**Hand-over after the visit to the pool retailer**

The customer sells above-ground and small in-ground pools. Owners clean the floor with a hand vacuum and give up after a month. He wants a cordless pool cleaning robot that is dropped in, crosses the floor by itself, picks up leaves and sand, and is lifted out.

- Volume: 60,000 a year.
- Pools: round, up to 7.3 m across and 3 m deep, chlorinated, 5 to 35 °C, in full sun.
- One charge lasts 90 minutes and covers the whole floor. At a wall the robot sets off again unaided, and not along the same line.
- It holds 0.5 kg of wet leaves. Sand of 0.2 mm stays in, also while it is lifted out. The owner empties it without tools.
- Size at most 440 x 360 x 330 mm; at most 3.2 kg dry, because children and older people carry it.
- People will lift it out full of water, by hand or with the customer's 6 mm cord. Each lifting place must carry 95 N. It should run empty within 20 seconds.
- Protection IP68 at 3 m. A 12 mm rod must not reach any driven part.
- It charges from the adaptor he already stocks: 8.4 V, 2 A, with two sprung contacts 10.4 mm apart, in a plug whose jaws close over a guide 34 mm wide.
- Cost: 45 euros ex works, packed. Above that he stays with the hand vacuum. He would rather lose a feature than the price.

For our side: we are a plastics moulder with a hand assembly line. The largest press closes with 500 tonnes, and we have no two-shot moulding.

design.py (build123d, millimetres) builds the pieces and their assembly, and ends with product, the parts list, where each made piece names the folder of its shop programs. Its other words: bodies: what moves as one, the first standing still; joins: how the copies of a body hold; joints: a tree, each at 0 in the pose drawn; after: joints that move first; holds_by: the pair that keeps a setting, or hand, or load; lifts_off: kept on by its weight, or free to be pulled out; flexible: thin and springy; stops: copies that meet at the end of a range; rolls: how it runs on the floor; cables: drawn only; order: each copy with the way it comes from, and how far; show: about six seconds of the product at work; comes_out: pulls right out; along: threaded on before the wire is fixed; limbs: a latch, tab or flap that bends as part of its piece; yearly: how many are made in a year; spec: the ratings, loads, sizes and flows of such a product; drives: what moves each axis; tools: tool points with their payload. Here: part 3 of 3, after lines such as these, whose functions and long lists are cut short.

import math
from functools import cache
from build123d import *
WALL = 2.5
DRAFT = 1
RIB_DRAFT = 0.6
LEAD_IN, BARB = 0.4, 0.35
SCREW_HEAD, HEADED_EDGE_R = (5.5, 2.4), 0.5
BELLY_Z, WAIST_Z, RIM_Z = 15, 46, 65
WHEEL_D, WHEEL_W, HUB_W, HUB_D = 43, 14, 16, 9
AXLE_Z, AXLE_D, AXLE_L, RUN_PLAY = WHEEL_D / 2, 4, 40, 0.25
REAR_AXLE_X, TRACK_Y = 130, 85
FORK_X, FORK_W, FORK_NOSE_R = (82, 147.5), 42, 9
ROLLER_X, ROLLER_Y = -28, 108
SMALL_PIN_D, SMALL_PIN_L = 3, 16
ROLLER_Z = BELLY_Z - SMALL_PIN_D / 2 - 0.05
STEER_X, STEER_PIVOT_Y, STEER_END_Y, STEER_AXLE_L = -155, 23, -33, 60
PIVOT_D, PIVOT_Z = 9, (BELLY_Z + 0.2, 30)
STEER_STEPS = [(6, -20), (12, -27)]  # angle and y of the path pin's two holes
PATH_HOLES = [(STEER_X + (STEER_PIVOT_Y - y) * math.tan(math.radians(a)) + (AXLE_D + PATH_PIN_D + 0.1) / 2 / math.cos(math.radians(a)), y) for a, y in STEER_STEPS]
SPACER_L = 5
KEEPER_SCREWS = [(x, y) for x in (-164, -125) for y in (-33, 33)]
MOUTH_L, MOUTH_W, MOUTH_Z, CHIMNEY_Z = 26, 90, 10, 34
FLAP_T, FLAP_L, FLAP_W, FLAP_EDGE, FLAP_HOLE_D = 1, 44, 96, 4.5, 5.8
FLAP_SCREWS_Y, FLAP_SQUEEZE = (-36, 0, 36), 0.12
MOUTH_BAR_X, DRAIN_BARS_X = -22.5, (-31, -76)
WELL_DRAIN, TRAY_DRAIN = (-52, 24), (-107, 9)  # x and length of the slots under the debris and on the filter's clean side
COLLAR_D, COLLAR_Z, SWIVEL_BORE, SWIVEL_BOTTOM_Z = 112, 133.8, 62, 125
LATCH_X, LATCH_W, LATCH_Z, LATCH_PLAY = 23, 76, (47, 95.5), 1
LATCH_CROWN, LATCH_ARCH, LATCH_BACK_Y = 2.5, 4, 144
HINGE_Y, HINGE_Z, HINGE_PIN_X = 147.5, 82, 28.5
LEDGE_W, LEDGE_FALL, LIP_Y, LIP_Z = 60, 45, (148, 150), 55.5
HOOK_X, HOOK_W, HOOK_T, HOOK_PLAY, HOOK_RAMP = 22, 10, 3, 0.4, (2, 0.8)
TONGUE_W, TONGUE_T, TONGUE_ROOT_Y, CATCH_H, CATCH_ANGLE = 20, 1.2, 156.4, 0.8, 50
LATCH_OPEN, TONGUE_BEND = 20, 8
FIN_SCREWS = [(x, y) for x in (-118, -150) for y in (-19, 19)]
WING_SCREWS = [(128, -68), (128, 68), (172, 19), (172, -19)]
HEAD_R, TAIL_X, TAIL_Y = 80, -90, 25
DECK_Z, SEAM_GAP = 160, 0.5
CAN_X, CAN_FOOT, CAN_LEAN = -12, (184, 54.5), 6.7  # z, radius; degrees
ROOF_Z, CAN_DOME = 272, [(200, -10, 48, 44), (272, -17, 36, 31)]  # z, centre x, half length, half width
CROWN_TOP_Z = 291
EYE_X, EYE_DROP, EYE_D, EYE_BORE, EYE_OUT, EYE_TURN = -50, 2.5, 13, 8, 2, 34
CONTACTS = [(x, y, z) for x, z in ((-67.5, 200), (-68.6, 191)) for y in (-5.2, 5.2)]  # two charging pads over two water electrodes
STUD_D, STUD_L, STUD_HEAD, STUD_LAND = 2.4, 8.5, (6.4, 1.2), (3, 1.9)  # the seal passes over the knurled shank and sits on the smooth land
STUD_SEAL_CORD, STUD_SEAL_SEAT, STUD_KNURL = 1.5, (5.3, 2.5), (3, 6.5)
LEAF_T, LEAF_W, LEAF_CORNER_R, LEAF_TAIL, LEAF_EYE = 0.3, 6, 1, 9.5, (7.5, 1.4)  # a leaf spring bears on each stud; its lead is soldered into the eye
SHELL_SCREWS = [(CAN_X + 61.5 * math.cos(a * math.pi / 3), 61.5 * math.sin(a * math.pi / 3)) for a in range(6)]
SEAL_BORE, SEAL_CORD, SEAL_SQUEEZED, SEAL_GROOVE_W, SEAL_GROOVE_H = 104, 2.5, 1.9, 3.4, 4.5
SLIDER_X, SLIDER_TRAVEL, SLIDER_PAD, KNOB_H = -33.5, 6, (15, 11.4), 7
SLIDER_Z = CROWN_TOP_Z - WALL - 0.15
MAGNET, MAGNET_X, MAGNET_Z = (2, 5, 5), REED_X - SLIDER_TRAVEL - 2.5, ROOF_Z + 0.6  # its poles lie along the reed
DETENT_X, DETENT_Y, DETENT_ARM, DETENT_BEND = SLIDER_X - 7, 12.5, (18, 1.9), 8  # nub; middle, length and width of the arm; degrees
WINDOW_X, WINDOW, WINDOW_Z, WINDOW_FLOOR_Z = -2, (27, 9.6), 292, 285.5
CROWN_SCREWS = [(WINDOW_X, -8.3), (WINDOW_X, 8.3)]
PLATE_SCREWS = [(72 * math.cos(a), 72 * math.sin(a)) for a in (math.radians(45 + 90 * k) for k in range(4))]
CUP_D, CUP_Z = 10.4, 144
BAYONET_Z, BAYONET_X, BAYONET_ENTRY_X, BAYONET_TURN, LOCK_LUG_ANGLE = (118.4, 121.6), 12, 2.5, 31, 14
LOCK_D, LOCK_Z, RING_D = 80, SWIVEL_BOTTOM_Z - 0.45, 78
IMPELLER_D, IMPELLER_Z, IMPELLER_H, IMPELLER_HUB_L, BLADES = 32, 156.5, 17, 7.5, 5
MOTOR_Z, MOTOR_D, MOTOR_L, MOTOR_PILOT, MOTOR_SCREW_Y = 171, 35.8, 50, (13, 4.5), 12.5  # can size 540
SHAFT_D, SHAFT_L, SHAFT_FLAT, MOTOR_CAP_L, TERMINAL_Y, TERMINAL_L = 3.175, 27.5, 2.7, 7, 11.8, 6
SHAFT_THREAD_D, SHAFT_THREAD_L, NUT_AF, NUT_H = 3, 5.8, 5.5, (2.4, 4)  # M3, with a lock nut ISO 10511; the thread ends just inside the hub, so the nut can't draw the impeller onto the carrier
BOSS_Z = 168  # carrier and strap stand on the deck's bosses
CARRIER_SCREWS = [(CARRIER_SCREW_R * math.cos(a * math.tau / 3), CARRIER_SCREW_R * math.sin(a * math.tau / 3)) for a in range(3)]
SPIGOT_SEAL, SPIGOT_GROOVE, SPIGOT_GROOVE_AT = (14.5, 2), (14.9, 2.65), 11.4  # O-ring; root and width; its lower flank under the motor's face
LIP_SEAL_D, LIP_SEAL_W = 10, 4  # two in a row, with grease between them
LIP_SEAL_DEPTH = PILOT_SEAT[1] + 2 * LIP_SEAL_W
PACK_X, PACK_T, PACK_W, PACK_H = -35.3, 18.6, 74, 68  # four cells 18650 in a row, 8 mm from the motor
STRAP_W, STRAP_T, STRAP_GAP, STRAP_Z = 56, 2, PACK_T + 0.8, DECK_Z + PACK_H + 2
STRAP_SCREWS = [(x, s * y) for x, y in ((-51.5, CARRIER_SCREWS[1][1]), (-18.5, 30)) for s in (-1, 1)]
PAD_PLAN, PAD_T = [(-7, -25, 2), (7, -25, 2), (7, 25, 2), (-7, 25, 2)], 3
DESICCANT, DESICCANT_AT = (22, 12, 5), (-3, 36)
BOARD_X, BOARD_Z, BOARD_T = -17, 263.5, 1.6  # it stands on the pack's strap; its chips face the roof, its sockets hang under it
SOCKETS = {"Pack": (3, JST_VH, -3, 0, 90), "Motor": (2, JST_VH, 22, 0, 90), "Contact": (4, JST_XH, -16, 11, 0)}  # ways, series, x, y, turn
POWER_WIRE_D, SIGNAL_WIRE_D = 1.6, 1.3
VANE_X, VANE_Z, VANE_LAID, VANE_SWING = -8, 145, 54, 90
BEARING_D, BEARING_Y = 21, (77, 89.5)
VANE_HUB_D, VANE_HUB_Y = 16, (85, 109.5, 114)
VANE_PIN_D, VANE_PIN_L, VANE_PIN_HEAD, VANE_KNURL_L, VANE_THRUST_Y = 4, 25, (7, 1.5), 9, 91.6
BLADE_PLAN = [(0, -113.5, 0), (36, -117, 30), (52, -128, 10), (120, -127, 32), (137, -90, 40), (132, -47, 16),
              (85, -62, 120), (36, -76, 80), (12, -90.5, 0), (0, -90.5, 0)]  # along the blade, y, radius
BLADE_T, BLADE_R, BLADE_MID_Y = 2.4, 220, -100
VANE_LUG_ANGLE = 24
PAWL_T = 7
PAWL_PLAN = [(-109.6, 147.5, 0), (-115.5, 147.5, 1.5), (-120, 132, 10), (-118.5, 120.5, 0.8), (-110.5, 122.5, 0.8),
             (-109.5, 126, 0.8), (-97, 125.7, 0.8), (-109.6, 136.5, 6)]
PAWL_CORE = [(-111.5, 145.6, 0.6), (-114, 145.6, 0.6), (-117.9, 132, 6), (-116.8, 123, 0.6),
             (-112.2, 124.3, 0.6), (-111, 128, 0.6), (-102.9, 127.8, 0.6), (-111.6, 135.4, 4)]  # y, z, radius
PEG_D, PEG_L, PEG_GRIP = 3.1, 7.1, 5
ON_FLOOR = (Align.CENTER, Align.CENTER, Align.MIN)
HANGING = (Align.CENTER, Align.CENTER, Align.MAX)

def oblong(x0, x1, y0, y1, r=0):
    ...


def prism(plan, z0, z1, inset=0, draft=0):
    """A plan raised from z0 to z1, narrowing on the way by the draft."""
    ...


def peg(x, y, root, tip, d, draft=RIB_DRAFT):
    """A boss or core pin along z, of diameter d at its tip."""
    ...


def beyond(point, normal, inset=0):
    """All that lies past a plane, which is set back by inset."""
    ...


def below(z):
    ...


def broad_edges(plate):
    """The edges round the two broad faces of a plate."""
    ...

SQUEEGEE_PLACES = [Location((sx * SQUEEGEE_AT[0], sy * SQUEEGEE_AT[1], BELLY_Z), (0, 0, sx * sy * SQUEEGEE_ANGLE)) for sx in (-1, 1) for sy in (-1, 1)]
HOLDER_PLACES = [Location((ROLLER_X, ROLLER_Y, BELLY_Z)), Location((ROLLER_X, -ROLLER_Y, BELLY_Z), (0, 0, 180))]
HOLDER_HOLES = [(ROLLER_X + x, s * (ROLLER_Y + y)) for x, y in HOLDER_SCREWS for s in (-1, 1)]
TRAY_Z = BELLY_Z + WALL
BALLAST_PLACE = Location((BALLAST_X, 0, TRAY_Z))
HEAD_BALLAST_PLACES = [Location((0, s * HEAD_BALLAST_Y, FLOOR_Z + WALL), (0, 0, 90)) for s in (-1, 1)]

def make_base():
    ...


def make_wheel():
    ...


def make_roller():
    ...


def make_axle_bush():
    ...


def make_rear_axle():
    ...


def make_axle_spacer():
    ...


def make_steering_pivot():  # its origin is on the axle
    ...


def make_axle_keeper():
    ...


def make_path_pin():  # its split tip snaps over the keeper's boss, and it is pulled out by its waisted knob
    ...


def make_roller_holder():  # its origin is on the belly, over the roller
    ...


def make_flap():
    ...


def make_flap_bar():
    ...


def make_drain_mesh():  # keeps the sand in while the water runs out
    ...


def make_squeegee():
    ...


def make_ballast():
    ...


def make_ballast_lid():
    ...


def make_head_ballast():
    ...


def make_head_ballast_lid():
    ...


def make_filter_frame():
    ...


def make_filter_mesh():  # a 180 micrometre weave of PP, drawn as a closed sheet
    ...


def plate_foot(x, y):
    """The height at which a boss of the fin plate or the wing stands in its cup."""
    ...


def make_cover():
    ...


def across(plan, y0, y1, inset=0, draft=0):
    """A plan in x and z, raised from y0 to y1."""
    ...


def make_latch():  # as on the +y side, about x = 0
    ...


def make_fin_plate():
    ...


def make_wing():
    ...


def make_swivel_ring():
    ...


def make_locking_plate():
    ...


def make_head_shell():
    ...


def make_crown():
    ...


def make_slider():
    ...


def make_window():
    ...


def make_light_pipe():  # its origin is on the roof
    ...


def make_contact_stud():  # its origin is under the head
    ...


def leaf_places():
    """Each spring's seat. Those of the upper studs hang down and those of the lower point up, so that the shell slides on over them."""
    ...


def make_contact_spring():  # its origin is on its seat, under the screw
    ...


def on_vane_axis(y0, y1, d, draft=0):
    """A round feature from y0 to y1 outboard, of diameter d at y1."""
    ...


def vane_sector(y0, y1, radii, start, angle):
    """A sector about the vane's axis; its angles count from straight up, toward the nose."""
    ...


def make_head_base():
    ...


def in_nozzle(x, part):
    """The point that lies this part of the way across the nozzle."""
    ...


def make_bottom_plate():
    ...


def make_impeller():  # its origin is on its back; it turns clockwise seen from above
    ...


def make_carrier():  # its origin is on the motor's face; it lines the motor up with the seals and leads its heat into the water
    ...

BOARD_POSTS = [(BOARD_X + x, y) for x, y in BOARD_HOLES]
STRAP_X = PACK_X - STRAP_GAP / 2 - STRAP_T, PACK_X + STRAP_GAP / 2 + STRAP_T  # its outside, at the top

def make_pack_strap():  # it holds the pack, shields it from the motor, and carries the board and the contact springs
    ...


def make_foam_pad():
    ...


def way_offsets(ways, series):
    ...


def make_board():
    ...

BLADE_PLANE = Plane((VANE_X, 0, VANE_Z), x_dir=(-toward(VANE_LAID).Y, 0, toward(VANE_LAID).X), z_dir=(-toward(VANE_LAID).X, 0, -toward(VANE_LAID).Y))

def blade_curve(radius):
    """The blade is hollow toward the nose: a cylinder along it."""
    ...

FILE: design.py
def make_vane():
    y0, y1, y2 = VANE_HUB_Y
    seat = VANE_THRUST_Y + 0.35
    with BuildPart() as vane:
        add(BLADE_PLANE * prism(BLADE_PLAN, -20, 20))
        add(blade_curve(BLADE_R + BLADE_T / 2), mode=Mode.INTERSECT)
        add(blade_curve(BLADE_R - BLADE_T / 2), mode=Mode.SUBTRACT)
        fillet(broad_edges(vane), 1)
        add(on_vane_axis(y0, y2, VANE_HUB_D))
        add(on_vane_axis(y0, y1 - WALL, VANE_HUB_D - 4.2, RIB_DRAFT) - on_vane_axis(y1, seat, VANE_PIN_D + 3.6, RIB_DRAFT), mode=Mode.SUBTRACT)
        add([on_vane_axis(seat, y1 - PEG_GRIP, VANE_PIN_D - 0.08), on_vane_axis(seat, y2, PEG_D + 0.1)], mode=Mode.SUBTRACT)  # seats of the pin and of the pawl's peg
        add(across(oblong(VANE_X - PAWL_T / 2 - 0.05, VANE_X + PAWL_T / 2 + 0.05, VANE_Z - 10, VANE_Z + 10), -y1, -y2, draft=-RIB_DRAFT), mode=Mode.SUBTRACT)  # keys the pawl
        add(vane_sector(y0 - 1, BEARING_Y[1] - 1, (4, VANE_HUB_D), 180 - VANE_LUG_ANGLE / 2 - VANE_SWING - 0.3, VANE_SWING + VANE_LUG_ANGLE + 0.6), mode=Mode.SUBTRACT)
    return vane.part


def make_pawl():
    middle = Plane.YZ.offset(VANE_X)
    with BuildPart() as pawl:
        add([middle * prism(PAWL_PLAN, 0, side * PAWL_T / 2, draft=DRAFT) for side in (-1, 1)])
        y, r, crest = VANE_HUB_Y[1], PEG_D / 2, PEG_D / 2 + 0.05 + BARB
        with BuildPart(mode=Mode.PRIVATE) as snap:  # a split peg that snaps into the vane's hub
            with BuildSketch(Plane((VANE_X, -y, VANE_Z), x_dir=(1, 0, 0), z_dir=(0, 0, 1))):
                Polygon((0, -1), (r, -1), (r, PEG_GRIP), (crest, PEG_GRIP + 0.15), (crest, PEG_GRIP + 0.4), (r - 0.2, PEG_L), (0, PEG_L), align=None)
            revolve(axis=Axis((VANE_X, 0, VANE_Z), (0, 1, 0)))
            add([beyond((VANE_X + side * (r + 0.02), 0, 0), (side, 0, 0)) for side in (-1, 1)], mode=Mode.SUBTRACT)
            add(middle * prism(oblong(-y, PEG_L + 1 - y, VANE_Z - 0.5, VANE_Z + 0.5), -PEG_D, PEG_D), mode=Mode.SUBTRACT)
        add(snap.part)
        add(middle * prism(PAWL_CORE, -PAWL_T / 2, PAWL_T / 2 - 2.2, draft=DRAFT), mode=Mode.SUBTRACT)
    return pawl.part


def make_vane_pin():  # its origin is under the head
    with BuildPart() as pin:
        Cylinder(VANE_PIN_HEAD[0] / 2, VANE_PIN_HEAD[1], align=ON_FLOOR)
        fillet(pin.edges().group_by(Axis.Z)[-1], HEADED_EDGE_R)
        Cylinder(VANE_PIN_D / 2, VANE_PIN_L, align=HANGING)
        chamfer(pin.edges().group_by(Axis.Z)[0], LEAD_IN)
    return pin.part


# ---------------------------------------------------------------- bought parts


def pan_screw(d, length, tip_d, tip_l):
    head_d, head_h = SCREW_HEAD
    with BuildPart() as screw:
        with BuildSketch(Plane.XZ):
            with BuildLine():
                Polyline((head_d / 3, head_h), (0, head_h), (0, -length), (tip_d / 2, -length), (d / 2, tip_l - length), (d / 2, 0), (head_d / 2, 0), (head_d / 2, head_h / 2))
                TangentArc((head_d / 2, head_h / 2), (head_d / 3, head_h), tangent=(0, 1))
            make_face()
        revolve(axis=Axis.Z)
        for turn in (0, 90):  # cross recess
            add(Rot(Z=turn) * across([(-1.5, head_h, 0), (-0.4, 0.7, 0), (0.4, 0.7, 0), (1.5, head_h, 0)], -0.35, 0.35), mode=Mode.SUBTRACT)
    return screw.part


def tapping_screw(length):
    return pan_screw(2.9, length, 0.6, 2.3)


def dowel(d, length):  # ISO 2338, or ISO 8741 without its grooves
    with BuildPart() as pin:
        Cylinder(d / 2, length, align=ON_FLOOR)
        chamfer(pin.edges().filter_by(GeomType.CIRCLE), d / 10)
    return pin.part


def o_ring(bore, cord):
    with BuildPart() as seal:
        Torus((bore + cord) / 2, cord / 2)
    return seal.part


def make_lock_nut():  # ISO 10511; it stands on z = 0
    with BuildPart() as nut:
        with BuildSketch():
            RegularPolygon(NUT_AF / 2, 6, major_radius=False)
        extrude(amount=NUT_H[0])
        Cylinder(NUT_AF / 2 - 0.15, NUT_H[1], align=ON_FLOOR)
        chamfer(nut.edges().group_by(Axis.Z)[-1], 0.4)
        Hole(SHAFT_THREAD_D / 2)
    return nut.part


def make_magnet():
    with BuildPart() as magnet:
        Box(*MAGNET, align=ON_FLOOR)
        chamfer(magnet.edges().group_by(Axis.Z)[-1], 0.2)
    return magnet.part


def make_motor():  # its face is on z = 0, and the shaft points down
    with BuildPart() as motor:
        Cylinder(MOTOR_D / 2, MOTOR_L - MOTOR_CAP_L, align=ON_FLOOR)
        fillet(motor.edges().group_by(Axis.Z)[0], 0.9)
        with Locations((0, 0, MOTOR_L)):
            Cylinder(MOTOR_D / 2 - 0.5, MOTOR_CAP_L, align=HANGING)
            Cylinder(MOTOR_PILOT[0] / 2, TERMINAL_L / 2, align=ON_FLOOR)
            with GridLocations(1, 2 * TERMINAL_Y, 1, 2):
                Box(3.6, 0.4, TERMINAL_L, align=ON_FLOOR)
        Cylinder(MOTOR_PILOT[0] / 2, MOTOR_PILOT[1], align=HANGING)
        add(peg(0, 0, -MOTOR_PILOT[1], MOTOR_L - 1, SHAFT_D + 0.04, 0), mode=Mode.SUBTRACT)
        add([peg(0, y, 0, 3.5, 3, 0) for y in (-MOTOR_SCREW_Y, MOTOR_SCREW_Y)], mode=Mode.SUBTRACT)
    return motor.part


def make_motor_shaft():
    with BuildPart() as shaft:
        add([peg(0, 0, SHAFT_THREAD_L - SHAFT_L, MOTOR_L - 1.1, SHAFT_D, 0), peg(0, 0, -SHAFT_L, 0, SHAFT_THREAD_D, 0)])
        chamfer(shaft.edges().group_by(Axis.Z)[0], 0.3)
        add(beyond((SHAFT_FLAT - SHAFT_D / 2, 0, 0), (1, 0, 0)) & below(IMPELLER_Z - MOTOR_Z - 1), mode=Mode.SUBTRACT)
    return shaft.part


def make_lip_seal():  # the lip and its spring face the water, below
    r, outer, w = SHAFT_D / 2, LIP_SEAL_D / 2 + 0.1, LIP_SEAL_W  # its rubber cover is 0.2 over the bore
    with BuildPart() as seal:
        with BuildSketch(Plane.XZ):
            Polygon((outer - 0.3, 0), (outer, 0.4), (outer, w - 0.3), (outer - 0.3, w), (r + 0.8, w), (r + 0.7, w - 1.1),
                    (r - 0.1, 1.1), (r + 0.8, 0.3), (r + 1.3, 0.3), (r + 1.3, w - 1.1), (outer - 0.9, w - 1.1), (outer - 0.9, 0), align=None)
            with Locations((r + 1.45, 1.3)):
                Circle(0.35)
        revolve(axis=Axis.Z)
    return seal.part


def make_pack():  # cells, protection board and thermistor in a shrink sleeve
    with BuildPart() as pack:
        with BuildSketch():
            SlotOverall(PACK_W, PACK_T, rotation=90)
        extrude(amount=PACK_H)
        fillet(pack.edges().group_by(Axis.Z)[0] + pack.edges().group_by(Axis.Z)[-1], 1)
    return pack.part


def make_desiccant():
    with BuildPart() as sachet:
        Box(*DESICCANT, align=ON_FLOOR)
        fillet(sachet.edges().group_by(Axis.Z)[-1], 2)
    return sachet.part


def plug_body(ways, series, grow):
    """A plug's outline with its key rib, from the socket's floor down."""
    half, depth = way_offsets(ways, series)[-1] + series["end"] - 0.8 + grow, series["depth"] / 2 - 0.8 + grow
    body = prism(oblong(-half, half, -depth, depth), -series["floor"], -series["mated"])
    return body.fuse(prism(oblong(-1 - grow, 1 + grow, 0, depth + 0.8), -series["floor"], -series["mated"]))


def contact_pins(ways, series):
    return [peg(x, 0, BOARD_T + 1.6, -series["height"] + 0.5, series["pin"], 0) for x in way_offsets(ways, series)]


def socket(ways, series):  # it hangs under the board
    with BuildPart() as header:
        Box(2 * (way_offsets(ways, series)[-1] + series["end"]), series["depth"], series["height"], align=HANGING)
        add(plug_body(ways, series, 0.05), mode=Mode.SUBTRACT)
        add(contact_pins(ways, series))
    return header.part


def plug(ways, series):
    with BuildPart() as housing:
        add(plug_body(ways, series, 0))
        add(contact_pins(ways, series), mode=Mode.SUBTRACT)
    return housing.part


# ---------------------------------------------------------------- assembly

UPSIDE_DOWN = (180, 0, 0)
AGAINST_X, ALONG_Y = (0, -90, 0), (-90, 0, 0)  # where a piece's z points
SIDES = (1, -1)  # left and right
BUSH_Y = FORK_W / 2 - 0.3
SPACER_Y = (HUB_W + SPACER_L) / 2 + 0.3
FLAP_GRIP = FLAP_T - FLAP_SQUEEZE
PACK_TOP_Z = DECK_Z + PACK_H
SOCKET_PLACES = {name: Location((BOARD_X + x, y, BOARD_Z - BOARD_T), (0, 0, turn)) for name, (_, _, x, y, turn) in SOCKETS.items()}

if __name__ == "__main__":
    big_wheel, roller, bush, spacer, holder = make_wheel(), make_roller(), make_axle_bush(), make_axle_spacer(), make_roller_holder()
    flap, flap_bar, squeegee, head_ballast, head_lid = make_flap(), make_flap_bar(), make_squeegee(), make_head_ballast(), make_head_ballast_lid()
    latch, stud, stud_seal, leaf = make_latch(), make_contact_stud(), o_ring(STUD_LAND[0], STUD_SEAL_CORD), make_contact_spring()
    axle, small_pin, lip_seal = make_rear_axle(), dowel(SMALL_PIN_D, SMALL_PIN_L), make_lip_seal()
    short_screw, screw, long_screw, motor_screw = tapping_screw(6.5), tapping_screw(9.5), tapping_screw(13), pan_screw(3, 6, 2.3, 0.35)
    assembly = Compound(children=[
        Location() * make_base(),  # Base-1
        *[Location((REAR_AXLE_X, s * TRACK_Y, AXLE_Z), ALONG_Y) * big_wheel for s in SIDES],  # Rear wheel
        *[Location((REAR_AXLE_X, s * TRACK_Y - AXLE_L / 2, AXLE_Z), ALONG_Y) * axle for s in SIDES],  # Rear axle
        *[Location((REAR_AXLE_X, s * TRACK_Y + end * BUSH_Y, AXLE_Z), (-90 * end, 0, 0)) * bush for s in SIDES for end in SIDES],  # Axle bush
        Location((STEER_X, STEER_PIVOT_Y, AXLE_Z)) * make_steering_pivot(),  # Steering pivot-1
        Location((STEER_X, STEER_END_Y, AXLE_Z), ALONG_Y) * dowel(AXLE_D, STEER_AXLE_L),  # Steering axle-1
        Location((STEER_X, 0, AXLE_Z), ALONG_Y) * big_wheel,  # Steering wheel-1
        *[Location((STEER_X, s * SPACER_Y, AXLE_Z), ALONG_Y) * spacer for s in SIDES],  # Axle spacer
        Location() * make_axle_keeper(),  # Axle keeper-1
        *[Location((x, y, BELLY_Z - WALL), UPSIDE_DOWN) * screw for x, y in KEEPER_SCREWS],  # Keeper screw
        Location((*PATH_HOLES[-1], BELLY_Z - WALL)) * make_path_pin(),  # Path pin-1
        *[Location((ROLLER_X, s * ROLLER_Y, ROLLER_Z), ALONG_Y) * roller for s in SIDES],  # Roller
        *[Location((ROLLER_X, s * ROLLER_Y - SMALL_PIN_L / 2, ROLLER_Z), ALONG_Y) * small_pin for s in SIDES],  # Roller pin
        *[place * holder for place in HOLDER_PLACES],  # Roller holder
        *[Location((x, y, BELLY_Z - WALL), UPSIDE_DOWN) * screw for x, y in HOLDER_HOLES],  # Holder screw
        Location((MOUTH_BAR_X, 0, CHIMNEY_Z)) * flap,  # Flap-1
        Location((DRAIN_BARS_X[0], 0, BELLY_Z), (0, 180, 0)) * flap,  # Flap-2
        Location((DRAIN_BARS_X[1], 0, BELLY_Z), (0, 180, 0)) * flap,  # Flap-3
        Location((MOUTH_BAR_X, 0, CHIMNEY_Z + FLAP_GRIP)) * flap_bar,  # Flap bar-1
        Location((DRAIN_BARS_X[0], 0, BELLY_Z - FLAP_GRIP), UPSIDE_DOWN) * flap_bar,  # Flap bar-2
        Location((DRAIN_BARS_X[1], 0, BELLY_Z - FLAP_GRIP), UPSIDE_DOWN) * flap_bar,  # Flap bar-3
        *[Location((MOUTH_BAR_X, y, CHIMNEY_Z + FLAP_GRIP + WALL)) * screw for y in FLAP_SCREWS_Y],  # Mouth screw
        *[Location((x, y, BELLY_Z - FLAP_GRIP - WALL), UPSIDE_DOWN) * screw for x in DRAIN_BARS_X for y in FLAP_SCREWS_Y],  # Drain screw
        *[place * squeegee for place in SQUEEGEE_PLACES],  # Squeegee
        Location((WELL_DRAIN[0], 0, TRAY_Z)) * make_drain_mesh(),  # Drain mesh-1
        BALLAST_PLACE * make_ballast(),  # Ballast-1
        BALLAST_PLACE * make_ballast_lid(),  # Ballast lid-1
        Location() * make_filter_frame(),  # Filter frame-1
        Location() * make_filter_mesh(),  # Filter mesh-1
        Location() * make_cover(),  # Cover-1
        *[Location((LATCH_X, 0, 0), (0, 0, turn)) * latch for turn in (0, 180)],  # Latch
        *[Location((LATCH_X + end * HINGE_PIN_X, s * HINGE_Y, HINGE_Z), (0, 90 * end, 0)) * small_pin for s in SIDES for end in SIDES],  # Latch pin
        Location() * make_fin_plate(),  # Fin plate-1
        *[Location((x, y, plate_foot(x, y) - WALL), UPSIDE_DOWN) * screw for x, y in FIN_SCREWS],  # Fin screw
        Location() * make_wing(),  # Wing-1
        *[Location((x, y, plate_foot(x, y) - WALL), UPSIDE_DOWN) * screw for x, y in WING_SCREWS],  # Wing screw
        Location((0, 0, COLLAR_Z)) * make_swivel_ring(),  # Swivel ring-1
        Location() * make_locking_plate(),  # Locking plate-1
        Location() * make_bottom_plate(),  # Bottom plate-1
        *[place * head_ballast for place in HEAD_BALLAST_PLACES],  # Head ballast
        *[place * head_lid for place in HEAD_BALLAST_PLACES],  # Head ballast lid
        *[Location((x, y, CUP_Z), UPSIDE_DOWN) * long_screw for x, y in PLATE_SCREWS],  # Plate screw
        Location() * make_head_base(),  # Head base-1
        Location((0, 0, MOTOR_Z)) * make_carrier(),  # Motor carrier-1
        *[Location((0, 0, MOTOR_Z - LIP_SEAL_DEPTH + k * LIP_SEAL_W)) * lip_seal for k in range(2)],  # Shaft seal
        Location((0, 0, MOTOR_Z - SPIGOT_GROOVE_AT + SPIGOT_GROOVE[1] / 2)) * o_ring(*SPIGOT_SEAL),  # Carrier O-ring-1
        *[Location((x, y, MOTOR_Z)) * screw for x, y in CARRIER_SCREWS],  # Carrier screw
        Location((0, 0, MOTOR_Z)) * make_motor(),  # Motor-1
        Location((0, 0, MOTOR_Z)) * make_motor_shaft(),  # Motor shaft-1
        *[Location((0, s * MOTOR_SCREW_Y, BOSS_Z), UPSIDE_DOWN) * motor_screw for s in SIDES],  # Motor screw
        Location((0, 0, IMPELLER_Z)) * make_impeller(),  # Impeller-1
        Location((0, 0, IMPELLER_Z - IMPELLER_HUB_L), UPSIDE_DOWN) * make_lock_nut(),  # Impeller nut-1
        Location((PACK_X, 0, DECK_Z)) * make_pack(),  # Battery pack-1
        Location((PACK_X, 0, STRAP_Z - PAD_T)) * make_foam_pad(),  # Foam pad-1
        Location() * make_pack_strap(),  # Pack strap-1
        *[Location((x, y, BOSS_Z + WALL)) * screw for x, y in STRAP_SCREWS],  # Strap screw
        *[place * leaf for place in leaf_places()],  # Contact spring
        *[place * Pos(Z=LEAF_T) * short_screw for place in leaf_places()],  # Spring screw
        Location((*DESICCANT_AT, DECK_Z)) * make_desiccant(),  # Desiccant-1
        Location((CAN_X, 0, DECK_Z + SEAL_SQUEEZED / 2)) * o_ring(SEAL_BORE, SEAL_CORD),  # Housing O-ring-1
        Location() * make_head_shell(),  # Head shell-1
        *[Location((x, y, DECK_Z - WALL), UPSIDE_DOWN) * long_screw for x, y in SHELL_SCREWS],  # Shell screw
        *[Location(at, AGAINST_X) * stud for at in CONTACTS],  # Contact stud
        *[Location((x + LEAD_IN + STUD_SEAL_CORD / 2, y, z), AGAINST_X) * stud_seal for x, y, z in CONTACTS],  # Stud O-ring
        Location((WINDOW_X, 0, ROOF_Z)) * make_light_pipe(),  # Light pipe-1
        Location((BOARD_X, 0, BOARD_Z - BOARD_T)) * make_board(),  # Board-1

        *[Location((x, y, BOARD_Z)) * screw for x, y in BOARD_POSTS],  # Board screw
        SOCKET_PLACES["Pack"] * socket(*SOCKETS["Pack"][:2]),  # Pack socket-1
        SOCKET_PLACES["Pack"] * plug(*SOCKETS["Pack"][:2]),  # Pack plug-1
        SOCKET_PLACES["Motor"] * socket(*SOCKETS["Motor"][:2]),  # Motor socket-1
        SOCKET_PLACES["Motor"] * plug(*SOCKETS["Motor"][:2]),  # Motor plug-1
        SOCKET_PLACES["Contact"] * socket(*SOCKETS["Contact"][:2]),  # Contact socket-1
        SOCKET_PLACES["Contact"] * plug(*SOCKETS["Contact"][:2]),  # Contact plug-1
        Location() * make_slider(),  # Slider-1
        Location((MAGNET_X, 0, MAGNET_Z)) * make_magnet(),  # Magnet-1
        Location() * make_crown(),  # Crown-1
        *[Location((x, y, WINDOW_FLOOR_Z)) * screw for x, y in CROWN_SCREWS],  # Crown screw
        Location() * make_window(),  # Lamp window-1
        Location() * make_vane(),  # Vane-1
        Location() * make_pawl(),  # Pawl-1
        Location((VANE_X, -BEARING_Y[0], VANE_Z), ALONG_Y) * make_vane_pin(),  # Vane pin-1
    ])


# ---------------------------------------------------------------- product

UP, DOWN = [0, 0, 1], [0, 0, -1]
WHITE, ORANGE, BLACK = "white plastic", "#e2621f plastic", "#1e1e1e plastic"
POM, STAINLESS = "acetal (POM)", "stainless steel 316"


def made(folder, material, finish):
    return {"folder": folder, "material": material, "finish": finish}


def stainless(name):
    return {"bought": name, "material": STAINLESS, "finish": "stainless steel"}


def copies(name, count):
    return [f"{name}-{k + 1}" for k in range(count)]


def put(names, way, travel, **more):
    return {"put": [names] if isinstance(names, str) else names, "from": way, "travel": travel, **more}


def hinge(name, on, at, axis, **more):
    return {"name": name, "type": "hinge", "on": on, "moves": name, "at": at, "axis": axis, **more}


def plug_ends(name):
    """Where the wires enter a plug."""
    ways, series = SOCKETS[name][:2]
    return [list((SOCKET_PLACES[name] * Pos(x, 0, -series["mated"])).position) for x in way_offsets(ways, series)]


def lead(d, colour, points):
    return {"d": d, "finish": f"{colour} plastic", "through": [["swivel", list(at), way] for at, way in points]}


def motor_lead(colour, side, end):
    """From a tag of the motor, in a loop that lets the plug be drawn."""
    y, z = side * TERMINAL_Y, MOTOR_Z + MOTOR_L + TERMINAL_L
    return lead(POWER_WIRE_D, colour, [((0, y, z), UP), ((11, y, z + 7), [1, 0, 0]), ((16, (y + end[1]) / 2, z + 7), [0, -side, 0]), ((11, end[1], z + 7), [-1, 0, 0]), (end, UP)])


def pack_lead(d, colour, k, end):
    """From the pack's end, and in over the strap."""
    x, y, z = end[0] + 2 * (k - 1), -STRAP_W / 2 - 2 * (k + 1), PACK_TOP_Z + 7
    return lead(d, colour, [((PACK_X, y, PACK_TOP_Z), UP), ((PACK_X + 7, y, z), [1, 0, 0]), ((x, -STRAP_W / 2 + 6, z), [0, 1, 0]), ((x, end[1] - 10, z), [0, 1, 0]), (end, UP)])


def contact_lead(colour, place, end):
    """From the eye of a contact spring; those of the lower springs run up in the channel between the seats."""
    x, y, z = (place * Pos(-LEAF_EYE[0], 0, -SIGNAL_WIRE_D / 2)).position
    channel = STRAP_X[0] - 2, math.copysign(0.9, y)
    if z > place.position.Z:
        return lead(SIGNAL_WIRE_D, colour, [((x, y, z), UP), ((x, y, STRAP_Z), UP), (end, UP)])
    return lead(SIGNAL_WIRE_D, colour, [((x, y, z), [channel[0] - x, channel[1] - y, 0]), ((*channel, z + 6.5), UP), ((*channel, STRAP_Z + 1), UP), (end, UP)])


MOTOR_NAME = "brushed DC motor 540, 7.4 V 14 W, 2800 rpm at 0.03 N m, long polished stainless shaft with a flat and an M3 end"
FLAP_BOX = [[FLAP_EDGE + 1, -FLAP_W, -1], [FLAP_L, FLAP_W, FLAP_T + 1]]
TONGUE_BOX = [[-TONGUE_W / 2 - 1, LATCH_BACK_Y, LIP_Z - 3], [TONGUE_W / 2 + 1, TONGUE_ROOT_Y - 0.5, LIP_Z + 2]]
DETENT_ROOT_X = DETENT_X + DETENT_ARM[0] - 1.1
DETENTS_BENT = {"left detent": DETENT_BEND, "right detent": DETENT_BEND}
LATCHES_OPEN = {"left latch": LATCH_OPEN, "right latch": LATCH_OPEN}

product = {
    "name": "Cordless pool floor robot",
    "yearly": 60000,
    "pieces": {
        "Base": made("base", "ASA", WHITE),
        "Rear wheel": made("wheel", POM, BLACK),
        "Steering wheel": made("wheel", POM, BLACK),
        "Axle bush": made("axle_bush", "PP", BLACK),
        "Rear axle": made("rear_axle", STAINLESS, "stainless steel"),
        "Steering pivot": made("steering_pivot", POM, BLACK),
        "Axle spacer": made("axle_spacer", POM, BLACK),
        "Axle keeper": made("axle_keeper", POM, BLACK),
        "Path pin": made("path_pin", POM, BLACK),
        "Roller": made("roller", POM, BLACK),
        "Roller holder": made("roller_holder", POM, BLACK),
        "Flap": made("flap", "silicone", "grey rubber"),
        "Flap bar": made("flap_bar", "ASA", WHITE),
        "Drain mesh": made("drain_mesh", "fabric", "light grey fabric"),
        "Squeegee": made("squeegee", "TPE", "black rubber"),
        "Ballast": made("ballast", "mild steel S235", "zinc steel"),
        "Ballast lid": made("ballast_lid", "ASA", WHITE),
        "Head ballast": made("head_ballast", "mild steel S235", "zinc steel"),
        "Head ballast lid": made("head_ballast_lid", "ASA", ORANGE),
        "Filter frame": made("filter_frame", "PP", ORANGE),
        "Filter mesh": made("filter_mesh", "fabric", "light grey fabric"),
        "Cover": made("cover", "PC", "#6b675f clear plastic"),
        "Latch": made("latch", "PP", BLACK),  # what is strained or carries the robot is of plastics that bear chlorine
        "Fin plate": made("fin_plate", "PP", BLACK),
        "Wing": made("wing", "PP", BLACK),
        "Swivel ring": made("swivel_ring", "HDPE", BLACK),
        "Locking plate": made("locking_plate", "PP-GF30", BLACK),
        "Bottom plate": made("bottom_plate", "ASA", ORANGE),
        "Head base": made("head_base", "ASA", WHITE),
        "Motor carrier": made("carrier", "aluminium 6061-T6", "anodised aluminium"),
        "Pack strap": made("pack_strap", "PC-ABS V0", BLACK),
        "Impeller": made("impeller", "PP-GF30", BLACK),
        "Foam pad": made("foam_pad", "foam", "black foam"),
        "Head shell": made("head_shell", "ASA", WHITE),
        "Contact stud": made("contact_stud", STAINLESS, "stainless steel"),
        "Contact spring": {**made("contact_spring", "phosphor bronze", "nickel"), "flexible": True},
        "Light pipe": made("light_pipe", "PC", "clear"),
        "Board": made("board", "FR4", "green plastic"),
        "Slider": made("slider", POM, ORANGE),
        "Crown": made("crown", "ASA", WHITE),
        "Lamp window": made("window", "PC", "#4a4a4a clear plastic"),
        "Vane": made("vane", "PP", WHITE),  # a UV-stabilised grade
        "Pawl": made("pawl", POM, ORANGE),
        "Vane pin": made("vane_pin", STAINLESS, "stainless steel"),
        "Motor": {"bought": MOTOR_NAME, "material": "steel", "finish": "zinc steel", "grams": 158,
                  "threads": [{"male": False, "d": 3, "pitch": 0.5, "from": [0, s * MOTOR_SCREW_Y, 0], "to": [0, s * MOTOR_SCREW_Y, 3.5]} for s in SIDES]},
        "Motor shaft": {**stainless(MOTOR_NAME), "grams": 4.5,
                        "threads": [{"male": True, "d": SHAFT_THREAD_D, "pitch": 0.5, "from": [0, 0, SHAFT_THREAD_L - SHAFT_L], "to": [0, 0, -SHAFT_L]}]},
        "Shaft seal": {"bought": "rotary shaft seal 3.175 x 10 x 4, NBR, stainless spring", "material": "rubber NBR", "finish": "black rubber", "grams": 0.5},
        "Battery pack": {"bought": "lithium-ion battery pack 7.4 V 4 Ah, 2S2P 18650 in a row, with protection board and thermistor", "material": "steel", "finish": "blue plastic", "grams": 195},
        "Desiccant": {"bought": "silica gel sachet 1 g, self-adhesive", "material": "paper", "finish": "white paper", "grams": 1.2},
        "Housing O-ring": {"bought": f"ORING {SEAL_BORE}x{SEAL_CORD}", "material": "rubber EPDM"},  # 50 Shore A
        "Carrier O-ring": {"bought": f"ORING {SPIGOT_SEAL[0]}x{SPIGOT_SEAL[1]}", "material": "rubber EPDM"},
        "Stud O-ring": {"bought": f"ORING {STUD_LAND[0]}x{STUD_SEAL_CORD}", "material": "rubber EPDM"},
        "Magnet": {"bought": "neodymium block magnet 5 x 5 x 2, N35, epoxy-coated", "material": "steel", "finish": "black paint", "grams": 0.4},
        **{f"{name} {half}": {"bought": f"JST {series['name']} {kind}, {ways} ways, {series['amps']} A", "material": "PA6", "finish": "#ece6d6 plastic", "grams": 1}
           for name, (ways, series, *_) in SOCKETS.items() for half, kind in (("socket", "board header"), ("plug", "crimp plug"))},
        "Steering axle": stainless(f"ISO2338 {AXLE_D}x{STEER_AXLE_L}"),
        "Roller pin": stainless(f"ISO2338 {SMALL_PIN_D}x{SMALL_PIN_L}"),
        "Latch pin": {**stainless(f"grooved pin ISO 8741 {SMALL_PIN_D} x {SMALL_PIN_L}, half-length grooves, A4"), "grams": 0.9},
        "Impeller nut": stainless(f"ISO10511 M{SHAFT_THREAD_D}"),
        "Spring screw": stainless("TAPPING 2.9x6.5"),
        "Motor screw": stainless("ISO7045 M3x6"),
        **{f"{name} screw": stainless("TAPPING 2.9x9.5") for name in ("Keeper", "Holder", "Mouth", "Drain", "Fin", "Wing", "Carrier", "Strap", "Board", "Crown")},
        **{f"{name} screw": stainless("TAPPING 2.9x13") for name in ("Plate", "Shell")},
    },
    "bodies": {
        "frame": ["Base-1"],
        "left wheel": ["Rear wheel-1"],
        "right wheel": ["Rear wheel-2"],
        "left roller": ["Roller-1"],
        "right roller": ["Roller-2"],
        "steer": ["Steering pivot-1"],
        "steering axle": ["Steering axle-1", *copies("Axle spacer", 2)],
        "steering wheel": ["Steering wheel-1"],
        "cover": ["Cover-1", "Fin plate-1", "Wing-1", "Swivel ring-1", *copies("Fin screw", 4), *copies("Wing screw", 4)],
        "left latch": ["Latch-1", "Latch pin-1", "Latch pin-2"],
        "right latch": ["Latch-2", "Latch pin-3", "Latch pin-4"],
        "swivel": ["Head base-1", "Bottom plate-1", "Locking plate-1", "Head shell-1", "Crown-1", "Lamp window-1", "Light pipe-1", "Board-1", "Motor-1", "Motor carrier-1",
                   *copies("Shaft seal", 2), "Carrier O-ring-1", "Battery pack-1", "Foam pad-1", "Desiccant-1", "Housing O-ring-1", *[f"{name} {half}-1" for name in SOCKETS for half in ("socket", "plug")],
                   *copies("Plate screw", 4), *copies("Shell screw", 6), *copies("Carrier screw", 3), *copies("Motor screw", 2), *copies("Board screw", 2), *copies("Crown screw", 2),
                   *copies("Contact stud", 4), *copies("Stud O-ring", 4), *copies("Contact spring", 4), *copies("Spring screw", 4), "Pack strap-1", *copies("Strap screw", 4),
                   *copies("Head ballast", 2), *copies("Head ballast lid", 2)],
        "impeller": ["Motor shaft-1", "Impeller-1", "Impeller nut-1"],
        "vane": ["Vane-1", "Pawl-1", "Vane pin-1"],
        "switch": ["Slider-1", "Magnet-1"],
    },
    "joins": [
        *[[f"Axle bush-{k + 1}", f"Rear axle-{k // 2 + 1}", "press"] for k in range(4)],  # on the axle's knurls
        ["Path pin-1", "Axle keeper-1", "snap"],
        ["Drain mesh-1", "Base-1", "glue"],  # its rim is heat-sealed onto the tray
        *[[blade, "Base-1", "press"] for blade in copies("Squeegee", 4)],
        ["Filter mesh-1", "Filter frame-1", "weld"],  # with a hot die, onto sill, ribs, hoop and disc, once the frame has shrunk: so it stays taut
        *[[f"Latch pin-{k + 1}", f"Latch-{k // 2 + 1}", "press"] for k in range(4)],
        ["Locking plate-1", "Bottom plate-1", "snap"],  # a bayonet whose lugs click over a hump
        ["Ballast lid-1", "Base-1", "weld"],  # ultrasonic, and tight all round
        *[[lid, "Bottom plate-1", "weld"] for lid in copies("Head ballast lid", 2)],
        *[[seal, "Motor carrier-1", "press"] for seal in copies("Shaft seal", 2)],
        ["Foam pad-1", "Pack strap-1", "glue"],
        ["Desiccant-1", "Head base-1", "glue"],
        *[[contact, "Head shell-1", "press"] for contact in copies("Contact stud", 4)],  # knurled
        ["Light pipe-1", "Head shell-1", "glue"],
        *[[f"{name} socket-1", "Board-1", "solder"] for name in SOCKETS],
        *[[f"{name} plug-1", f"{name} socket-1", "press"] for name in SOCKETS],  # the plugs' own latches hold them
        ["Magnet-1", "Slider-1", "press"],
        ["Lamp window-1", "Crown-1", "snap"],
        ["Pawl-1", "Vane-1", "snap"],
        ["Vane pin-1", "Vane-1", "press"],  # knurled, and pressed against a shim that sets the end play
    ],
    "joints": [
        hinge("left wheel", "frame", [REAR_AXLE_X, TRACK_Y, AXLE_Z], [0, 1, 0]),
        hinge("right wheel", "frame", [REAR_AXLE_X, -TRACK_Y, AXLE_Z], [0, 1, 0]),
        hinge("left roller", "frame", [ROLLER_X, ROLLER_Y, ROLLER_Z], [0, 1, 0]),
        hinge("right roller", "frame", [ROLLER_X, -ROLLER_Y, ROLLER_Z], [0, 1, 0]),
        hinge("steer", "frame", [STEER_X, STEER_PIVOT_Y, PIVOT_Z[1] - 3], UP, range=[0, STEER_STEPS[-1][0]], holds_by="load"),
        hinge("steering axle", "steer", [STEER_X, STEER_PIVOT_Y, AXLE_Z], [0, 1, 0]),
        hinge("steering wheel", "steering axle", [STEER_X, 0, AXLE_Z], [0, 1, 0]),
        # The cover has no guide: once the latches are open it is lifted off by hand
        {"name": "cover", "type": "slide", "on": "frame", "moves": "cover", "at": [0, 0, RIM_Z], "axis": UP, "range": [0, 60], "comes_out": True, "lifts_off": True, "after": LATCHES_OPEN},
        # No hand bends a tongue or a detent first: its ramp does so as the latch is pulled or the slider pushed
        hinge("left latch", "cover", [LATCH_X, HINGE_Y, HINGE_Z], [1, 0, 0], range=[0, LATCH_OPEN], holds_by=["left tongue", "Base-1"], after={"left tongue": TONGUE_BEND}),
        hinge("right latch", "cover", [LATCH_X, -HINGE_Y, HINGE_Z], [-1, 0, 0], range=[0, LATCH_OPEN], holds_by=["right tongue", "Base-1"], after={"right tongue": TONGUE_BEND}),
        # At a wall the vane floats upright and frees the pawl; from there to the next stop the pawl clears everything, even hanging straight down
        hinge("swivel", "cover", [0, 0, COLLAR_Z - 4], UP, holds_by="load", after={"vane": VANE_LAID}),
        hinge("vane", "swivel", [VANE_X, -sum(BEARING_Y) / 2, VANE_Z], [0, 1, 0], range=[0, VANE_SWING], holds_by="load"),
        hinge("impeller", "swivel", [0, 0, MOTOR_Z], DOWN),
        {"name": "switch", "type": "slide", "on": "swivel", "moves": "switch", "at": [SLIDER_X, 0, SLIDER_Z], "axis": [1, 0, 0], "range": [0, SLIDER_TRAVEL],
         "holds_by": ["Slider-1", "Crown-1"], "after": DETENTS_BENT},
    ],
    "stops": [
        {"joint": "steer", "at": 0, "between": ["Steering axle-1", "Base-1"]},
        {"joint": "steer", "at": STEER_STEPS[-1][0], "between": ["Steering axle-1", "Path pin-1"]},
        *[{"joint": "vane", "at": at, "between": ["Vane-1", "Head base-1"]} for at in (0, VANE_SWING)],
        *[{"joint": "switch", "at": at, "between": ["Slider-1", "Crown-1"]} for at in (0, SLIDER_TRAVEL)],
    ],
    "limbs": [
        {"name": "mouth flap", "of": "Flap-1", "box": FLAP_BOX, "at": [MOUTH_BAR_X + FLAP_EDGE + 1, 0, CHIMNEY_Z + FLAP_T / 2], "axis": [0, -1, 0], "range": [0, 50]},
        *[{"name": name, "of": of, "box": FLAP_BOX, "at": [x - FLAP_EDGE - 1, 0, BELLY_Z - FLAP_T / 2], "axis": [0, -1, 0], "range": [0, 20]}
          for name, of, x in zip(("drain flap", "tray flap"), ("Flap-2", "Flap-3"), DRAIN_BARS_X)],
        *[{"name": name, "of": of, "box": TONGUE_BOX, "at": [LATCH_X, s * (TONGUE_ROOT_Y - 0.5), LIP_Z - HOOK_PLAY - TONGUE_T / 2], "axis": [s, 0, 0], "range": [0, TONGUE_BEND]}
          for name, of, s in zip(("left tongue", "right tongue"), copies("Latch", 2), SIDES)],
        *[{"name": name, "of": "Slider-1", "box": [[DETENT_X - 4, s * (DETENT_Y + 1) - 3, SLIDER_Z - 3], [DETENT_ROOT_X, s * (DETENT_Y + 1) + 3, SLIDER_Z + 1]],
           "at": [DETENT_ROOT_X, s * DETENT_Y, SLIDER_Z - 1], "axis": [0, 0, s], "range": [0, DETENT_BEND]} for name, s in zip(DETENTS_BENT, SIDES)],
    ],
    "rolls": {"along": [1, 0, 0], "wheels": [["left wheel", "Rear wheel-1"], ["right wheel", "Rear wheel-2"], ["steering wheel", "Steering wheel-1"]]},
    # The pump gives about 60 L/min: 1.6 N of thrust, 0.24 m/s, and 30 mN m on the swivel, against 7 of friction and 8 more for each kPa of suction.
    # The motor's 5.3 W of loss go through the carrier's spigot into the pumped water: about 49 C at the can and 37 C at the cells in a pool of 30 C.
    "drives": [{"joint": "impeller", "by": ["Motor-1", "Motor shaft-1"], "rated": 0.03, "peak": 0.1, "speed": 2800 * 6}],
    "tools": [{"on": "Base-1", "at": [0, 0, MOUTH_Z], "payload_kg": 0.5}],
    # Rails: VBAT, 7.4 V (6 to 8.4) from the pack through its plug and a 3 A slow fuse: 1.9 A in use, 6.2 A stalled until the controller cuts it.
    #        5 V, 15 mA from the board's regulator, fed through the reed switch that the slider's magnet closes, or by the adaptor: controller and lamp.
    #        Charge, 8.4 V 2 A from the adaptor on the two upper studs, through springs, contact plug and two MOSFETs back to back. The controller
    #        closes these only between 0 and 45 C; while they are open, 20 k hold the stud at ground.
    # Motor: low-side MOSFET with shunt and freewheel diode, motor plug, red and black 20 AWG leads. Switching off takes its gate drive away.
    # Sensors: water across the two lower studs pulls a pulsed input down, through the contact plug; the pack's thermistor comes by the white lead of the pack plug.
    # All wires stay on the deck's side of the head, so none crosses the swivel or goes to the shell. They are soldered to the motor's tags and the springs' eyes.
    "cables": [
        *[motor_lead(colour, s, end) for colour, s, end in zip(("black", "red"), (-1, 1), plug_ends("Motor"))],
        *[pack_lead(d, colour, k, end) for k, (d, colour, end) in enumerate(zip((POWER_WIRE_D, SIGNAL_WIRE_D, POWER_WIRE_D), ("black", "white", "red"), plug_ends("Pack")))],
        *[contact_lead(colour, place, end) for colour, place, end in zip(("black", "red", "blue", "yellow"), leaf_places(), plug_ends("Contact"))],
    ],
    "order": [
        {"put": ["Base-1"]},
        put("Drain mesh-1", UP, 60), put("Ballast-1", UP, 60), put("Ballast lid-1", UP, 40),
        put("Flap-1", UP, 50), put("Flap bar-1", UP, 50), put(copies("Mouth screw", 3), UP, 50),
        put(["Flap-2", "Flap-3"], DOWN, 20), put(["Flap bar-2", "Flap bar-3"], DOWN, 20), put(copies("Drain screw", 6), DOWN, 20),
        put(copies("Squeegee", 4), DOWN, 20),
        *[step for k, s in enumerate(SIDES, 1) for step in (
            {"group": f"rear wheel {k}", "steps": [{"put": [f"Rear wheel-{k}"]}, put(f"Rear axle-{k}", [0, s, 0], 35)]},
            put(f"@rear wheel {k}", DOWN, 40), put(f"Axle bush-{2 * k - 1}", [0, 1, 0], 20), put(f"Axle bush-{2 * k}", [0, -1, 0], 20),
            {"group": f"roller {k}", "steps": [{"put": [f"Roller-{k}"]}, put(f"Roller pin-{k}", [0, s, 0], 20), put(f"Roller holder-{k}", DOWN, 20)]},
            put(f"@roller {k}", DOWN, 20))],
        put(copies("Holder screw", 4), DOWN, 20),
        {"group": "steering", "steps": [{"put": ["Steering pivot-1"]},
                                        *[put(name, [0, -1, 0], 60) for name in ("Steering axle-1", "Axle spacer-1", "Steering wheel-1", "Axle spacer-2")]]},
        put("@steering", DOWN, 40), put("Axle keeper-1", DOWN, 25), put(copies("Keeper screw", 4), DOWN, 20), put("Path pin-1", DOWN, 20),
        {"group": "filter", "steps": [{"put": ["Filter mesh-1"]}, put("Filter frame-1", UP, 55)]},  # the mesh lies on the welding die
        put("@filter", UP, 30),
        {"group": "shell", "steps": [
            {"put": ["Head shell-1"]},
            *[step for k in range(1, 5) for step in (  # each seal is put on its stud first, over the knurl and onto the smooth land
                {"group": f"stud {k}", "steps": [{"put": [f"Contact stud-{k}"]}, put(f"Stud O-ring-{k}", [1, 0, 0], 12)]}, put(f"@stud {k}", [-1, 0, 0], 35))],
            put("Light pipe-1", UP, 25),
            {"group": "slider", "steps": [{"put": ["Slider-1"]}, put("Magnet-1", DOWN, 10)]},
            put("@slider", UP, 25), put("Crown-1", UP, 100), put(copies("Crown screw", 2), UP, 25), put("Lamp window-1", UP, 15)]},
        {"group": "head", "steps": [
            {"put": ["Head base-1"]}, put("Desiccant-1", UP, 15),
            {"group": "motor", "steps": [{"put": ["Motor carrier-1"]}, put("Shaft seal-1", UP, 20), put("Shaft seal-2", UP, 15), put("Carrier O-ring-1", DOWN, 10),
                                         put(["Motor-1", "Motor shaft-1"], UP, 35), put(copies("Motor screw", 2), DOWN, 35)]},  # a sleeve on the shaft's end guards the lips
            put("@motor", UP, 35), put(copies("Carrier screw", 3), UP, 70), put("Impeller-1", DOWN, 25), put("Impeller nut-1", DOWN, 25), put("Battery pack-1", UP, 70),
            {"group": "strap", "steps": [{"put": ["Pack strap-1"]}, put("Foam pad-1", DOWN, 70),
                                         put(copies("Contact spring", 4), [-1, 0, 0], 15), put(copies("Spring screw", 4), [-1, 0, 0], 20)]},
            put("@strap", UP, 70), put(copies("Strap screw", 4), UP, 100),
            {"group": "board", "steps": [{"put": ["Board-1"]}, put([f"{name} socket-1" for name in SOCKETS], DOWN, 15)]},
            put("@board", UP, 20), put(copies("Board screw", 2), UP, 20),
            *[{"put": [f"{name} plug-1"], "path": [[0, 0, -9], away]} for name, away in zip(SOCKETS, ([0, -45, 0], [0, -45, 0], [-30, 0, 0]))],  # all is wired in the open
            put("Housing O-ring-1", UP, 115), put("@shell", UP, 115), put(copies("Shell screw", 6), DOWN, 35),
            {"group": "vane", "steps": [{"put": ["Vane-1"]}, put("Pawl-1", [0, -1, 0], 25)]},
            put("@vane", [0, -1, 0], 20), put("Vane pin-1", [0, 1, 0], 28),
            {"group": "plate", "steps": [{"put": ["Bottom plate-1"]}, put(copies("Head ballast", 2), UP, 30), put(copies("Head ballast lid", 2), UP, 20)]},
            put("@plate", DOWN, 45), put(copies("Plate screw", 4), DOWN, 40)]},
        {"group": "top", "steps": [
            {"put": ["Cover-1"]}, put(["Fin plate-1", "Wing-1"], UP, 50), put(copies("Fin screw", 4) + copies("Wing screw", 4), DOWN, 65),
            put("Swivel ring-1", UP, 15), put("@head", UP, 70),
            put("Locking plate-1", DOWN, 70, turn={"at": [0, 0, LOCK_Z], "axis": DOWN, "angle": BAYONET_TURN})]},
        put("@top", UP, 60),
        put("Latch-1", [0, 1, 0], 20), put("Latch-2", [0, -1, 0], 20),
        put(["Latch pin-1", "Latch pin-3"], [1, 0, 0], 35), put(["Latch pin-2", "Latch pin-4"], [-1, 0, 0], 35),
    ],
    "show": [
        {"move": DETENTS_BENT, "seconds": 0.1},
        {"move": {"switch": SLIDER_TRAVEL}, "seconds": 0.4},
        {"move": dict.fromkeys(DETENTS_BENT, 0), "light": True, "seconds": 0.1},
        {"move": {"impeller": 2880, "mouth flap": 40, "roll": 300}, "seconds": 1.6, "steady": True},
        {"move": {"impeller": 4320, "vane": VANE_LAID}, "seconds": 0.8},
        {"move": {"impeller": 4860, "swivel": 30}, "seconds": 0.3, "steady": True},
        {"move": {"impeller": 5940, "swivel": 90, "vane": 0}, "seconds": 0.6, "steady": True},
        {"move": {"impeller": 7560, "swivel": 180, "steer": STEER_STEPS[-1][0]}, "seconds": 0.9, "steady": True},
        {"move": {"impeller": 10440, "roll": 0}, "seconds": 1.6, "steady": True},
    ],
    "spec": {
        "grams": 2750,
        "volts": 7.4, "watts": 14, "ip": 68, "run_hours": 1.5,
        "flows": [{"of": "water", "bar": 0.1, "in": [0, 0, MOUTH_Z + 2], "out": [*in_nozzle(TAIL_X + 3, 0.5), DECK_Z - 12], "open": {"mouth flap": 50}, "bore": 15}],
        # It is lifted out with 6.6 L of water in it
        "loads": [{"on": "Wing-1", "newtons": 95, "way": UP}, {"on": "Crown-1", "newtons": 95, "way": UP, "at": [EYE_X, 0, CROWN_TOP_Z]}, {"in": "Head shell-1", "bar": 0.3}],
    },
}
